We need a wheeled joint raker for bricklayers: a hand tool that rolls along the wall and scrapes the green mortar out of a bed joint to an even depth. The ones our masons improvise dig in whenever the wrist tips. Ours should hold its depth within 1 mm while the hand rocks 10 degrees either way. It works on ordinary brickwork, with 65 mm bricks and 10 mm joints. Depth has to be settable anywhere from flush to 15 mm, by fingers alone. It also needs some way to tidy corners and the short upright joints, where the wheels can't run.

Take 50 N of drag at full depth, and 150 N pushing the scraping piece back into the tool without it slipping. People will also lean on it as it lies on a scaffold board: allow 250 N, on the grip or on the middle of the head. It lives in sand and wet mortar, gets swilled in a bucket and never sees oil, and the wheels must go on turning. The scraping piece will wear out, so a mason should be able to replace it on site with something any builders' merchant sells. Keep the tool under 250 g and 250 mm long, so that it goes in a pouch.

This is a cheap trade tool, 20,000 a year. We're a small maker of masons' hand tools. Our toolmaker builds plain two-part tools with no sliding cores, and assembly is bench work with small presses, so nothing that needs fitting or adjusting by a skilled hand.

## Design

**What the wall asks for**

With 10 mm joints and 65 mm bricks, the brick face beside a joint runs from 5 to 70 mm off the joint's centre. The wheels roll there and act as the depth stop, and the scraper works midway between them. I put the middle of each flat tread 35 mm out, close to the middle of the brick.

There are three load cases. Drag is 50 N at the scraper's end. The push along the scraper is 150 N. Leaning puts 250 N on the grip, or on the head, where it gives 125 N a wheel.

**Keeping the depth as the wrist tips**

The simplest axle is one rod across the tool, but then the scraper must pass beside it. A 6 mm rod, a 4 mm bore and 3 mm of metal between them set the scraper 8 mm off the axle line. Rocking 10 degrees then moves its end by 8 × sin 10° = 1.4 mm, which is already over the limit.

So the scraper crosses the axle line, and each wheel gets its own stub axle. At 15 mm depth the scraper's end is 37 mm from the axle, and 10 degrees lifts it by 37 × (1 − cos 10°) = 0.6 mm.

**A cutter that any merchant sells**

A purpose-made hardened blade could be nearly as wide as the joint, but a mason couldn't buy one locally. A hardened masonry nail, 3.5 × 60 mm, is sold everywhere, and the rim of its 6.2 mm head cuts in both directions. At 15 mm depth the taper of a 40 mm nail's point would begin right at the clamp; the 60 mm nail has full shank through the whole bore.

The bore is 4 mm wide and about 20 mm long. A keel carries its mouth 3 mm below the sole, which shortens the free nail and still leaves nearly 14 mm between the keel and the brick. Drag acts 28.8 mm below that mouth. Toward the nose it is worst, as the nail then bends about the clamp, 5.5 mm higher: 50 × 34.3 / 4.21 mm³ = 407 MPa, which a 52 HRC nail bears easily, as its strength is about 1800 MPa.

**Clamping without steps**

Notches would give steps, and a spring catch adds pieces. A bought M5 × 16 thumbscrew through the nose presses the nail against the back of its bore. On a 14 mm head the fingers turn 0.8 N m, which gives about 0.8 / (0.2 × 0.005) = 800 N. With friction of 0.15 on two faces, the nail would slip at about 240 N. That is enough for the push, but not for someone leaning on the head while the nail is set out past the treads: the tool then lies on the nail's head, and holding it takes 250 / (2 × 0.15) = 833 N.

So the screw's head is 22 mm wide. The same fingers turn 0.8 × 22 / 14 = 1.26 N m on it, which clamps with about 1260 N and holds about 380 N. Standing upright, it still clears the brick by 4 mm when the nose rocks down 10 degrees. At 15 mm depth the nail leans 24 degrees as the tool lies, and bends at 250 × sin 24° × 34.3 / 4.21 = 830 MPa at most, which hardened steel bears too.

Drag toward the tail tries to lever the nail off the back of the bore. The screw sits 5.5 mm above the mouth, so resisting that takes 50 × 28.8 / 5.5 = 260 N, well inside the clamp force. The thread engages for about 8 mm, and 7 mm stays free between the nose and the screw's head for the fingers.

**One casting for head, grip and tail**

The body is pressure die cast in aluminium A380. Whether the die pays for itself at 20,000 a year isn't worked out yet, but one piece gives the head, a flat grip and a narrow tail. The tail is at most 9 mm wide, so it enters a 10 mm joint. It curves upward and ends square, for corners and upright joints.

With the nail drawn in, the tool lies on its wheels and the heel of its tail, 155 mm apart. Leaning at mid-span gives 250 × 155 / 4 = 9.7 N m. The grip is 15 mm wide and nearly 7 mm deep there, with a section modulus of about 113 mm³, so it sees 86 MPa against a yield of 160. With the nail out at 15 mm, the tool lies on the nail's head and the heel, 170 mm apart, and the grip sees 94 MPa. A 5 mm grip would reach about 184 MPa and bend for good.

People lean on the middle of the head too, where the nail comes out. Above a boss that ends with the 4 mm bore, the drawn-in nail's point would stand 26 mm or more, and at 10 mm depth still 16 mm, and could stab a hand. So the boss rises 54 mm above the axle line, 4.5 mm past the point at its highest, and its top is rounded to 3.5 mm for the palm. The 4 mm bore is drilled from below. From above it is opened to 6 mm and deburred, so mortar rinses out.

Even if all 250 N pushed sideways on the boss's top, 42 mm above its root, it would see 250 × 42 / 400 mm³ = 26 MPa. The wheels carry 125 N each, 29 mm out from the boss, and bend the head's roof with 3.6 N m. Taken as a flat plate 36 mm long and 3.2 mm thick, with 61 mm³, the roof sees 59 MPa.

Glass-filled nylon, at about 6 GPa when wet, would sag some 8 mm under that load where aluminium sags 0.7 mm, and it would need a threaded insert. Zinc casts well, but on a body of roughly 90 g it would add nearly 130 g and break the mass limit.

The die opens up and down with no slides. That asks for draft on every upright face, and for a head hollowed from below to walls of 3 to 5 mm. The hollow leaves a keel round the nail and screw, and a rib for each axle. The cross holes can't be cast without slides, so they are drilled in a jig, and the axle bores are reamed.

**Stub axles that stay put**

Each axle is headed from C10C wire and zinc plated. It is pressed through the side wall and the rib behind it. The wall alone offers only about 3 mm of bearing. With the rib, 125 N on the wheel puts about 410 N on the wall, or 22 MPa.

The seat has ten flats, so only the ridges between them, 6.08 mm across, bite into the 6 mm bore. A cone under the collar seats in a countersink and sets the depth, so nobody has to gauge it. Bending at the mouth of the bore is 125 × 15.3 / 20 mm³ = 96 MPa, where even soft C10C yields at about 200.

**Wheels from sheet**

A solid steel wheel 44.5 mm across and 16 mm wide weighs 195 g, so two would be far over the limit. Plastic treads would wear on gritty brick. Two drawn shells of 1 mm DC01 make a hollow wheel. The inner shell's skirt lies under the tread and doubles it, and the outer shell's lip closes over the skirt's corner, so no weld is needed. The dish in the outer face holds the axle's end and its retainer, so neither stands out past the wheel.

**Turning in wet mortar**

Balls in pressed races roll more easily, but without a seal they collect sand, and they want grease. A plain acetal bush runs dry. It is 17 mm long and turns with the wheel on the 6 mm axle. Its load is 125 / (6 × 17) = 1.2 MPa on average, and about 3 MPa at the outer end, because the tread's middle lies outboard of the bush's; acetal yields at about 65 MPa. With friction of 0.3 the bearing drags with 0.3 × 3 / 22 = 4% of the wheel's load, far less than the tread's grip on brick. Play of 0.35 mm, or about 0.27 mm where the shells grip the bush, lets the bucket rinse it. A bought push-on washer holds the wheel with 0.3 mm of end play.

**Putting it together**

1. Press the bush into the inner shell, press the outer shell over both, and close the lip.
2. Press both axles into the bare body until their cones seat.
3. Slide the wheels on, hub inward, and push on the retainers.
4. Feed the nail in from below, point first, and tighten the thumbscrew.

**Check against the brief**

- Depth within 1 mm over 10 degrees: met, 0.6 mm at the deepest setting.
- Flush to 15 mm, without steps or tools: met; the nail works to 17 mm.
- 10 mm joints, corners and upright joints: met; the tail is 9 mm at its widest and the nail's head 6.2 mm.
- 50 N drag at full depth: met, 407 MPa in the nail at worst, against about 1800.
- 150 N push: 380 N by calculation; to be tested with a wet nail.
- 250 N leaning: with the nail drawn in, grip, head, boss, axles and bushes hold by calculation, and the wheel shells are to be tested. The boss keeps the nail's point inside at every setting. With the nail set out past the treads, the clamp holds 380 N by calculation; the test with a wet nail has to cover this load too.
- Wheels that go on turning: to be tested with sand and mortar.
- Replaceable cutter: met with a stock nail.
- Under 250 g: met, about 220 g.
- Under 250 mm: met, 226.5 mm as it lies.
- 20,000 a year on two-part tools and bench presses: met.
- Cheap: not costed; tools, pieces and bench time have to be priced before release.

Some weak spots stay open. The nail's head is narrower than the joint, so clearing it to both bricks takes more than one pass; the buyer still has to say whether that will do. The wheels have no seals; if sand stops them in the test, the bush needs one at each end. The treads will lose their zinc on the brick, and wet mortar attacks bare aluminium, so the tool has to be rinsed after use. That doesn't protect it during work: the body needs a coating that withstands alkali, which isn't in the model yet, and the mortar test has to show how the treads rust.

design.py (build123d, millimetres) builds the pieces and their assembly, and ends with product, the parts list, where each made piece names the folder of its shop programs. Its other words: bodies: what moves as one, the first standing still; joins: how the copies of a body hold; joints: a tree, each at 0 in the pose drawn; after: joints that move first; holds_by: the pair that keeps a setting, or hand, or load; lifted: off the floor for this move; stops: copies that meet at the end of a range; rolls: how it runs on the floor; order: each copy with the way it comes from, and how far; show: about six seconds of the product at work; set: formed after fitting; comes_out: pulls right out; along: threaded on before the wire is fixed; digs: goes into the ground; carries: the load of its use; yearly: how many are made in a year; spec: the ratings, loads, sizes and flows of such a product.

FILE: design.py
"""Wheeled mortar joint raker: a cast handle on two pressed steel wheels, with a nail whose head rakes the joint."""
from math import asin, atan2, cos, degrees, radians, sin, sqrt, tan

from build123d import *


# Body. Its origin is where the nail crosses the axle line; y runs to the tail, z up the nail.
DRAFT, CORE_DRAFT, BOSS_DRAFT = 1.5, 3, 1
EDGE_R, CORNER_R, WALL = 1.7, 1, 3.2
NOSE_Y, LEDGE_Z, SOLE_Z = -10.5, 2, -5.5
TIP_Z, TIP_R, HEEL_R = 57, 0.5, 60
HEAD_W, SHOULDER_W, GRIP_W, TAIL_W = 42, 36.5, 15, 9  # the tail enters a 10 mm brick joint
# Upper and lower line of the side view: y, z, corner radius.
BACK = [(-14, LEDGE_Z, 0), (-7.5, LEDGE_Z, 2.5), (1.5, 12, 30), (21, 23.5, 24), (46, 26.5, 40), (159.5, 34, 56), (192.5, 63.5, 0)]
BELLY = [(-14, SOLE_Z, 0), (8, SOLE_Z, 5), (23.5, 17.5, 16), (46, 19.3, 40), (160.5, 28, HEEL_R), (196, 61.5, 0)]
# Plan: width, y, height at which that width holds, corner radius.
PLAN = [(HEAD_W, NOSE_Y, SOLE_Z, 4), (HEAD_W, 8, SOLE_Z, 40), (SHOULDER_W, 24, 19, 14), (GRIP_W, 40, 22, 16),
        (GRIP_W, 133, 29, 16), (TAIL_W - 0.5, 142, 30, 16), (TAIL_W, 200, TIP_Z, 0)]
BOSS_W, BOSS_L, BOSS_FRONT, BOSS_Z, BOSS_R = 13.5, 20, -6, 54, 3.5  # covers the nail's point even with the nail drawn right in
KEEL_W, KEEL_Z, WEB_W, WEB_T = 10, -8.5, 36, 2.8
RIB_X, RIB_Y = 11, 7  # inner bearer of each axle
POCKET = [(0, NOSE_Y + WALL, 0), (17.5, NOSE_Y + WALL, 2), (16, 21, 8), (6, 32, 4), (0, 32, 0)]
POCKET_H, POCKET_R = 30, 0.7
NAIL_BORE, NAIL_BORE_TOP, BOSS_BORE = 4, 12, 6  # above its top the bore is opened up, so that mortar rinses out
SCREW_D, SCREW_PITCH, SCREW_Z = 5, 0.8, -3  # M5 x 0.8
TAP_DRILL, TAP_DRILL_DEPTH, TAP_DEPTH = 4.2, 13, 11.6
AXLE_BORE, AXLE_BORE_DEPTH = 6, 12.5  # reamed H7 in line through side wall and rib
MOUTH_D = 8  # 90 degree countersink: it leads the axle in, and seats its collar all round on the drafted side

# Nail and thumbscrew
NAIL_D, NAIL_L, POINT_ANGLE, POINT_LAND = 3.5, 60, 15, 0.2  # stock masonry nail 3.5 x 60
NAIL_HEAD_D, NAIL_RIM, NAIL_HEAD_H = 6.2, 1, 2
NAIL_Z, RAKE_DEPTH = -22, 17
SCREW_L, THUMB_W, THUMB_H, THUMB_T = 16, 22, 10.8, 3.1  # bought thumbscrew M5 x 16 with a wide head
GROOVES, GROOVE_PITCH, GROOVE_R = 5, 1.8, 0.5

# Wheel. z runs outward along the axle, from the root of the hub.
WHEEL_D, WHEEL_W, SHEET = 44.5, 16, 1
RIM_R, LIP_R, LIP_ANGLE = 3.5, 3.5, 50
DISH_D, DISH_MOUTH_D, DISH_Z, DISH_R = 29, 33.5, 11.5, 2
HUB_D, HUB_H, HUB_R, HUB_ROOT_R, CONE_ANGLE = 21, 3.5, 2.5, 1, 6
SKIRT_D, SKIRT_CORNER_R, LIP_FLARE = 42.2, 3, 10  # the skirt has 0.3 of play in the tread, and the open lip leads it in
SHELL_HOLE = 10
KEY_AF, KEY_FLATS, KEY_R = 9.5, 6, 1  # hexagonal hole in the hub, which drives the bush
BUSH_D, BUSH_BORE, BUSH_L, BUSH_PROUD, BUSH_DRAFT, BUSH_GRIP = 12, 6.35, 17, 0.5, 1, 0.08  # the bore is moulded wide, as the shells close its ends
AXLE_D, AXLE_L, AXLE_END_R = 6, 20, 0.5  # takes a 6 mm push-on washer
COLLAR_D, COLLAR_T = 9, 2
# The axle's seat has flats: only the ridges between them bite into the bore, as a knurl's do, and the metal has room to flow
SEAT_D, SEAT_AF, SEAT_FLATS, SEAT_L, LEAD_D, LEAD_L = 6.08, 5.8, 10, 13, 5.3, 1
CLIP_D, CLIP_T, CLIP_H, CLIP_TEETH, END_PLAY = 11, 0.25, 1, 6, 0.3
CHAMFER = 0.3

WHEEL_R = WHEEL_D / 2
SKIRT_PLAY = WHEEL_R - SHEET - SKIRT_D / 2
CORNER_Z = (SKIRT_D - HUB_D) / 2 * tan(radians(CONE_ANGLE))
# The skirt is clamped endwise: its edge lands in the outer shell's shoulder, and the lip closes on its corner.
SKIRT_Z = WHEEL_W - RIM_R + sqrt((RIM_R - SHEET) ** 2 - (RIM_R - SHEET - SKIRT_PLAY) ** 2)
LIP_Z = (CORNER_Z + SKIRT_CORNER_R * tan(radians(45 - CONE_ANGLE / 2))
         + sqrt((LIP_R - SKIRT_CORNER_R) ** 2 - (LIP_R - SKIRT_CORNER_R - SKIRT_PLAY) ** 2))
BARREL_FROM, BARREL_TO = SHEET - HUB_H, DISH_Z - SHEET
BUSH_FROM = -HUB_H - BUSH_PROUD
BUSH_TO = BUSH_FROM + BUSH_L
WHEEL_X = HEAD_W / 2 + COLLAR_T - BUSH_FROM
NAIL_Y = (NAIL_BORE - NAIL_D) / 2  # the screw presses the nail to the back of its bore
NAIL_LIFT = KEEL_Z - NAIL_Z - NAIL_HEAD_H
NAIL_DROP = NAIL_Z + NAIL_L - KEEL_Z
SCREW_TIP_Y = NAIL_Y - NAIL_D / 2
CONE_FROM = (SEAT_D - MOUTH_D) / 2
AXLE_SECTION = [(0, -SEAT_L), (LEAD_D / 2, -SEAT_L), (SEAT_D / 2, LEAD_L - SEAT_L), (SEAT_D / 2, CONE_FROM), (COLLAR_D / 2, (COLLAR_D - MOUTH_D) / 2),
                (COLLAR_D / 2, COLLAR_T), (AXLE_D / 2, COLLAR_T), (AXLE_D / 2, COLLAR_T + AXLE_L), (0, COLLAR_T + AXLE_L)]
DRILL_POINT = tan(radians(31)) / 2  # height of a 118 degree point per diameter
ON_END = (Align.CENTER, Align.CENTER, Align.MIN)


def rounded(points):
    """A line through (u, v, corner radius)."""
    return FilletPolyline([p[:2] for p in points], radius=[p[2] for p in points[1:-1]])


def side_view(upper, lower):
    with BuildSketch(Plane.YZ) as view:
        with BuildLine():
            top, bottom = rounded(upper), rounded(lower)
            Line(top @ 0, bottom @ 0)
            Line(top @ 1, bottom @ 1)
        make_face()
    return view.sketch


def plan_view(half):
    with BuildSketch(Plane.XY.offset(SOLE_Z)) as view:
        with BuildLine():
            side = rounded(half)
            if half[-1][0]:
                Line(side @ 1, (0, half[-1][1]))
            mirror(about=Plane.YZ)
        make_face()
    return view.sketch


def keel_view():
    front, rear = NOSE_Y + EDGE_R, KEEL_W / 2
    with BuildSketch() as view:
        with Locations((0, (front + rear) / 2)):
            RectangleRounded(KEEL_W, rear - front, 1.2)
    return view.sketch


def make_pocket():
    # The hollow under the head leaves an even wall, a rib for each axle and a keel round screw and nail
    roof = [(y + WALL / 2, z - WALL, r) for y, z, r in BACK[:-2]]
    floor = [(y, SOLE_Z - 1, 0) for y, z, r in roof]
    with BuildPart() as pocket:
        extrude(plan_view(POCKET), POCKET_H, taper=CORE_DRAFT)
        extrude(side_view(roof, floor), HEAD_W, both=True, mode=Mode.INTERSECT)
        fillet(pocket.edges(Select.NEW).filter_by_position(Axis.Z, SOLE_Z + 1, TIP_Z), CORNER_R)
        with BuildSketch(Plane.XY.offset(SOLE_Z)):
            with Locations((-RIB_X, (NOSE_Y + RIB_Y) / 2), (RIB_X, (NOSE_Y + RIB_Y) / 2)):
                RectangleRounded(WALL, RIB_Y - NOSE_Y, CORNER_R)
            add(keel_view())
        extrude(amount=POCKET_H, taper=-CORE_DRAFT, mode=Mode.SUBTRACT)
        fillet(pocket.edges(Select.NEW).filter_by_position(Axis.Z, SOLE_Z + 0.5, TIP_Z), POCKET_R)
    return pocket.part


def make_casting():
    half = [(w / 2 + (z - SOLE_Z) * tan(radians(DRAFT)), y, r) for w, y, z, r in PLAN]
    with BuildPart() as casting:
        # Head, grip and tail
        extrude(plan_view([(0, NOSE_Y, 0), *half]), TIP_Z - SOLE_Z + 10, taper=DRAFT)
        extrude(side_view(BACK, BELLY), HEAD_W, both=True, mode=Mode.INTERSECT)
        fillet(casting.edges(Select.NEW).filter_by_position(Axis.Z, SOLE_Z - 1, TIP_Z), EDGE_R)
        split(bisect_by=Plane.XY.offset(TIP_Z), keep=Keep.BOTTOM)
        fillet(casting.faces().sort_by(Axis.Z)[-1].edges(), TIP_R)
        # Boss that guides the nail and covers its point
        with BuildPart():
            with BuildSketch(Plane.XY.offset(LEDGE_Z)):
                with Locations((0, BOSS_FRONT + BOSS_L / 2)):
                    SlotOverall(BOSS_L, BOSS_W, rotation=90)
            extrude(amount=BOSS_Z - LEDGE_Z, taper=BOSS_DRAFT)
            fillet(edges().group_by(Axis.Z)[-1], BOSS_R)
        fillet(casting.edges(Select.NEW).filter_by_position(Axis.Z, LEDGE_Z, BOSS_Z).filter_by_position(Axis.Y, BOSS_FRONT, 4), CORNER_R)
        add(make_pocket(), mode=Mode.SUBTRACT)
        # The keel stands out below, and a web ties it to the nose
        with BuildSketch(Plane.XY.offset(SOLE_Z).rotated((0, 180, 0))):
            add(keel_view())
        extrude(amount=SOLE_Z - KEEL_Z, taper=CORE_DRAFT)
        for z, w, t in ((SOLE_Z + 1, WEB_W, WEB_T), (KEEL_Z, KEEL_W + 2, WEB_T - 0.5)):
            with BuildSketch(Plane.XY.offset(z)):
                with Locations((0, NOSE_Y + EDGE_R)):
                    RectangleRounded(w, t, 1)
        loft()
    return casting.part


def make_body():
    with BuildPart() as body:
        add(make_casting())
        Hole(NAIL_BORE / 2)
        with Locations((0, 0, BOSS_Z + 1)):
            Hole(BOSS_BORE / 2, BOSS_Z + 1 - NAIL_BORE_TOP)
        with Locations(Pos(0, NOSE_Y, SCREW_Z) * Rot(90, 0, 0)):
            Hole(SCREW_D / 2, TAP_DEPTH)
            Hole(TAP_DRILL / 2, TAP_DRILL_DEPTH)
            with Locations((0, 0, -TAP_DRILL_DEPTH)):
                Cone(TAP_DRILL / 2, 0, TAP_DRILL * DRILL_POINT, rotation=(180, 0, 0), align=ON_END, mode=Mode.SUBTRACT)
        with Locations(*[Rot(0, 90 * side, 0) * Pos(0, 0, HEAD_W / 2) for side in (-1, 1)]):
            CounterSinkHole(AXLE_BORE / 2, MOUTH_D / 2, AXLE_BORE_DEPTH, counter_sink_angle=90)
    return body.part


def make_nail():
    with BuildPart() as nail:
        with BuildSketch(Plane.XZ):
            r, head_r = NAIL_D / 2, NAIL_HEAD_D / 2
            Polygon((0, 0), (head_r, 0), (head_r, NAIL_RIM), (r, NAIL_HEAD_H), (r, NAIL_L), (0, NAIL_L), align=None)
        revolve(axis=Axis.Z)
        # Diamond point
        for turn in range(0, 360, 90):
            facet = Rot(0, 0, turn) * Pos(POINT_LAND / 2, 0, NAIL_L) * Rot(0, 90 - POINT_ANGLE, 0)
            split(bisect_by=Plane(facet), keep=Keep.BOTTOM)
    return nail.part


def make_thumbscrew():
    middle = SCREW_L + THUMB_H / 2
    with BuildPart() as screw:
        with BuildSketch(Plane.XZ):
            with Locations((0, middle)):
                Ellipse(THUMB_W / 2, THUMB_H / 2)
        extrude(amount=THUMB_T / 2, both=True)
        fillet(screw.edges().filter_by(GeomType.ELLIPSE), 0.8)
        with Locations((0, -THUMB_T / 2, middle), (0, THUMB_T / 2, middle)):
            with Locations(*[(0, 0, (i - GROOVES // 2) * GROOVE_PITCH + 0.4) for i in range(GROOVES)]):
                Cylinder(GROOVE_R, THUMB_W + 2, rotation=(0, 90, 0), mode=Mode.SUBTRACT)
        with BuildSketch(Plane.XZ):
            r = SCREW_D / 2
            Polygon((0, 0), (r - 0.6, 0), (r, 0.6), (r, SCREW_L), (1.2, SCREW_L + 1.6), (0, SCREW_L + 1.6), align=None)
        revolve(axis=Axis.Z)
    return screw.part


def pressed(outside, inside):
    """A shell of revolution between two lines."""
    with BuildPart() as shell:
        with BuildSketch(Plane.XZ):
            with BuildLine():
                add([outside, inside])
                Line(outside @ 0, inside @ 0)
                Line(outside @ 1, inside @ 1)
            make_face()
        revolve(axis=Axis.Z)
    return shell.part


def make_outer_shell(closed=True):
    """Tread and dish. The lip is drawn with a flare, and closed over the inner shell."""
    slope = atan2(WHEEL_W - DISH_Z, (DISH_MOUTH_D - DISH_D) / 2)
    lip_l = (LIP_R + SHEET / 2) * radians(LIP_ANGLE)
    lines = []
    for t in (0, SHEET):
        shift = t * tan(slope / 2)
        with BuildLine() as line:
            wall = rounded([(SHELL_HOLE / 2, DISH_Z - t, 0), (DISH_D / 2 + shift, DISH_Z - t, DISH_R + t),
                            (DISH_MOUTH_D / 2 + shift, WHEEL_W - t, DISH_R + SHEET - t),
                            (WHEEL_R - t, WHEEL_W - t, RIM_R - t), (WHEEL_R - t, LIP_Z, 0)])
            if closed:
                JernArc(wall @ 1, (0, -1), LIP_R + SHEET - t, -LIP_ANGLE)
            else:
                PolarLine(wall @ 1, lip_l, LIP_FLARE - 90)
        lines.append(line.wire())
    return pressed(*lines)


def make_hub_cup():
    """The inner shell as drawn: hub, shallow cone, and a skirt that doubles the tread."""
    lines = []
    for t in (0, SHEET):
        shift = t * tan(radians(45 - CONE_ANGLE / 2))
        with BuildLine() as line:
            rounded([(0, t - HUB_H, 0), (HUB_D / 2 - t, t - HUB_H, HUB_R - t), (HUB_D / 2 - t, shift, HUB_ROOT_R + t),
                     (SKIRT_D / 2 - t, CORNER_Z + shift, SKIRT_CORNER_R - t), (SKIRT_D / 2 - t, SKIRT_Z, 0)])
        lines.append(line.wire())
    return pressed(*lines)


def key_view(grip=0):
    with BuildSketch() as view:
        RegularPolygon((KEY_AF + grip) / 2, KEY_FLATS, major_radius=False)
        fillet(view.vertices(), KEY_R + grip / 2)
    return view.sketch


def make_inner_shell():
    with BuildPart() as shell:
        add(make_hub_cup())
        with BuildSketch(Plane.XY.offset(-HUB_H)):
            add(key_view())
        extrude(amount=SHEET, mode=Mode.SUBTRACT)
    return shell.part


def make_bush():
    # The wheel's plain bearing, which runs dry and is rinsed clean. Each end is pressed into a shell, up to the barrel
    with BuildPart() as bush:
        with BuildSketch(Plane.XY.offset(BUSH_FROM)):
            add(key_view(BUSH_GRIP))
        extrude(amount=BARREL_FROM - BUSH_FROM)
        with BuildSketch(Plane.XY.offset(BARREL_FROM)):
            Circle(BUSH_D / 2)
        extrude(amount=BARREL_TO - BARREL_FROM, taper=BUSH_DRAFT)
        with Locations((0, 0, BARREL_TO)):
            Cylinder((SHELL_HOLE + BUSH_GRIP) / 2, BUSH_TO - BARREL_TO, align=ON_END)
        Hole(BUSH_BORE / 2)
        ends = bush.edges().group_by(Axis.Z)
        chamfer(ends[0] + ends[-1], CHAMFER)
    return bush.part


def make_axle():
    # A stub on each side, as the nail stands on the axle line; it is pressed in until its collar's cone seats
    with BuildPart() as axle:
        with BuildSketch(Plane.XZ):
            Polygon(*AXLE_SECTION, align=None)
        revolve(axis=Axis.Z)
        fillet(axle.edges().filter_by(GeomType.CIRCLE).sort_by(Axis.Z)[-1], AXLE_END_R)
        with BuildSketch(Plane.XY.offset(-SEAT_L)):
            Circle(COLLAR_D / 2)
            RegularPolygon(SEAT_AF / 2, SEAT_FLATS, major_radius=False, mode=Mode.SUBTRACT)
        extrude(amount=SEAT_L + CONE_FROM, mode=Mode.SUBTRACT)
    return axle.part


def make_retainer():
    # Push-on washer. Its teeth are drawn as fitted; free, they stand further in, and so bite into the axle
    line = [(AXLE_D / 2 - 0.02, CLIP_H - CLIP_T), (AXLE_D / 2 + 0.9, 0), (CLIP_D / 2 - 0.6, 0), (CLIP_D / 2, CLIP_H - CLIP_T)]
    with BuildPart() as clip:
        with BuildSketch(Plane.XZ):
            Polygon(*line, *[(r, z + CLIP_T) for r, z in reversed(line)], align=None)
        revolve(axis=Axis.Z)
        with BuildSketch():
            with PolarLocations(AXLE_D / 2, CLIP_TEETH):
                SlotOverall(3.2, 1)
        extrude(amount=CLIP_H, mode=Mode.SUBTRACT)
    return clip.part


HEEL = rounded(BELLY).edges().filter_by(GeomType.CIRCLE).sort_by(Axis.X)[-1].arc_center
TILT = atan2(HEEL.Y, HEEL.X) - asin((HEEL_R - WHEEL_R) / HEEL.length)
POSE = Pos(0, 0, WHEEL_R) * Rot(-degrees(TILT), 0, 0)
NAIL_AT = POSE * Pos(0, NAIL_Y, NAIL_Z)
SCREW_AT = POSE * Pos(0, SCREW_TIP_Y, SCREW_Z) * Rot(90, 0, 0)
SIDES = [POSE * Rot(0, 90 * side, 0) for side in (-1, 1)]
WHEELS = [side * Pos(0, 0, WHEEL_X) for side in SIDES]
UP, FORWARD = Vector(0, sin(TILT), cos(TILT)), Vector(0, -cos(TILT), sin(TILT))
HEAD_AT_WORK = (POSE * Pos(0, NAIL_Y, -WHEEL_R - RAKE_DEPTH)).position

if __name__ == "__main__":
    axle, outer, inner, bush, retainer = make_axle(), make_outer_shell(), make_inner_shell(), make_bush(), make_retainer()
    assembly = Compound(children=[
        POSE * make_body(),  # Body-1
        NAIL_AT * make_nail(),  # Nail-1
        SCREW_AT * make_thumbscrew(),  # Thumbscrew-1
        *[side * Pos(0, 0, HEAD_W / 2) * axle for side in SIDES],  # Axle
        *[wheel * outer for wheel in WHEELS],  # Outer shell
        *[wheel * inner for wheel in WHEELS],  # Inner shell
        *[wheel * bush for wheel in WHEELS],  # Bush
        *[wheel * Pos(0, 0, BUSH_TO + END_PLAY) * retainer for wheel in WHEELS],  # Retainer
    ])


def wheel_steps(n, out):
    """The wheel is stacked and closed, and goes on its axle."""
    return [
        {"group": f"wheel {n}", "steps": [{"put": [f"Inner shell-{n}"]}, *[{"put": [f"{p}-{n}"], "from": out, "travel": 25} for p in ("Bush", "Outer shell")]]},
        {"put": [f"@wheel {n}"], "from": out, "travel": 30},
        {"put": [f"Retainer-{n}"], "from": out, "travel": 10},
    ]


product = {
    "name": "Wheeled mortar joint raker",
    "yearly": 20000,
    "pieces": {
        "Body": {"folder": "body", "material": "aluminium A380", "finish": "cast aluminium",
                 "threads": [{"male": False, "d": SCREW_D, "pitch": SCREW_PITCH, "from": [0, NOSE_Y, SCREW_Z], "to": [0, NOSE_Y + TAP_DEPTH, SCREW_Z]}]},
        "Nail": {"bought": "hardened masonry nail 3.5 x 60, 52 HRC, zinc plated", "material": "hardened steel", "finish": "zinc steel", "grams": 4.5},
        "Axle": {"folder": "axle", "material": "cold-heading steel C10C", "finish": "zinc steel"},
        "Outer shell": {"folder": "outer_shell", "material": "steel DC01", "finish": "zinc steel", "set": True},
        "Inner shell": {"folder": "inner_shell", "material": "steel DC01", "finish": "zinc steel"},
        "Bush": {"folder": "bush", "material": "acetal (POM)", "finish": "black plastic"},
        "Retainer": {"bought": "push-on retaining washer for a 6 mm shaft, 11 x 0.25", "material": "spring steel", "finish": "blackened steel", "grams": 0.12},
        "Thumbscrew": {"bought": "cold-forged thumbscrew M5 x 16, oval ribbed head 22 mm wide", "material": "steel", "finish": "zinc steel", "grams": 6.6,
                       "threads": [{"male": True, "d": SCREW_D, "pitch": SCREW_PITCH, "from": [0, 0, 0], "to": [0, 0, SCREW_L - 1]}]},
    },
    "bodies": {
        "frame": ["Body-1"],
        "nail": ["Nail-1"],
        "thumbscrew": ["Thumbscrew-1"],
        "left wheel": ["Outer shell-1", "Inner shell-1", "Bush-1"],
        "right wheel": ["Outer shell-2", "Inner shell-2", "Bush-2"],
    },
    # The retainer is pressed on but holds by its sprung teeth
    "joins": [[f"{a}-{n}", b.format(n), how] for n in (1, 2) for a, b, how in (
        ("Axle", "Body-1", "press"), ("Retainer", "Axle-{}", "press"), ("Bush", "Inner shell-{}", "press"),
        ("Bush", "Outer shell-{}", "press"), ("Outer shell", "Inner shell-{}", "crimp"))],
    "joints": [
        {"name": "clamp", "type": "screw", "on": "frame", "moves": "thumbscrew", "at": SCREW_AT.position, "axis": FORWARD,
         "pitch": SCREW_PITCH, "range": [0, 360 * (SCREW_TIP_Y - NOSE_Y) / SCREW_PITCH], "comes_out": True},
        {"name": "depth", "type": "slide", "on": "frame", "moves": "nail", "at": NAIL_AT.position, "axis": UP,
         "range": [-NAIL_DROP, NAIL_LIFT], "after": {"clamp": 180}, "comes_out": True, "lifted": True, "holds_by": ["Thumbscrew-1", "Nail-1"]},
        *[{"name": name, "type": "hinge", "on": "frame", "moves": name, "at": wheel.position, "axis": [1, 0, 0]}
          for name, wheel in zip(("left wheel", "right wheel"), WHEELS)],
    ],
    "stops": [{"joint": "depth", "at": NAIL_LIFT, "between": ["Nail-1", "Body-1"]}],
    "rolls": {"along": [0, 1, 0], "wheels": [["left wheel", "Outer shell-1"], ["right wheel", "Outer shell-2"]]},
    "digs": ["Nail-1"],
    "order": [
        {"put": ["Body-1"]},
        {"put": ["Axle-1"], "from": [-1, 0, 0], "travel": 20},
        {"put": ["Axle-2"], "from": [1, 0, 0], "travel": 20},
        *wheel_steps(1, [-1, 0, 0]),
        *wheel_steps(2, [1, 0, 0]),
        {"put": ["Nail-1"], "from": -UP, "travel": NAIL_L},
        {"put": ["Thumbscrew-1"], "from": FORWARD, "travel": SCREW_L},
    ],
    "show": [
        {"move": {"clamp": 360}, "seconds": 0.8},
        {"move": {"depth": NAIL_LIFT - 2}, "seconds": 0.5},
        {"move": {"depth": -8}, "seconds": 0.9},
        {"move": {"clamp": 0}, "seconds": 0.8},
        {"move": {"roll": 120}, "seconds": 1.5},
        {"move": {"roll": 0}, "seconds": 1.5},
    ],
    "carries": [{"on": ["Body-1"], "newtons": 150}],

    "spec": {"size": [226.5, 86, None], "grams": 220,
             "loads": [{"on": "Nail-1", "newtons": 50, "way": FORWARD, "at": HEAD_AT_WORK},
                       {"on": "Nail-1", "newtons": 150, "way": UP, "at": HEAD_AT_WORK},
                       {"on": "Body-1", "newtons": 250, "way": [0, 0, -1], "at": (POSE * Pos(0, 90, 29)).position},
                       {"on": "Body-1", "newtons": 250, "way": [0, 0, -1], "at": (POSE * Pos(0, 6, BOSS_Z)).position}]},
}
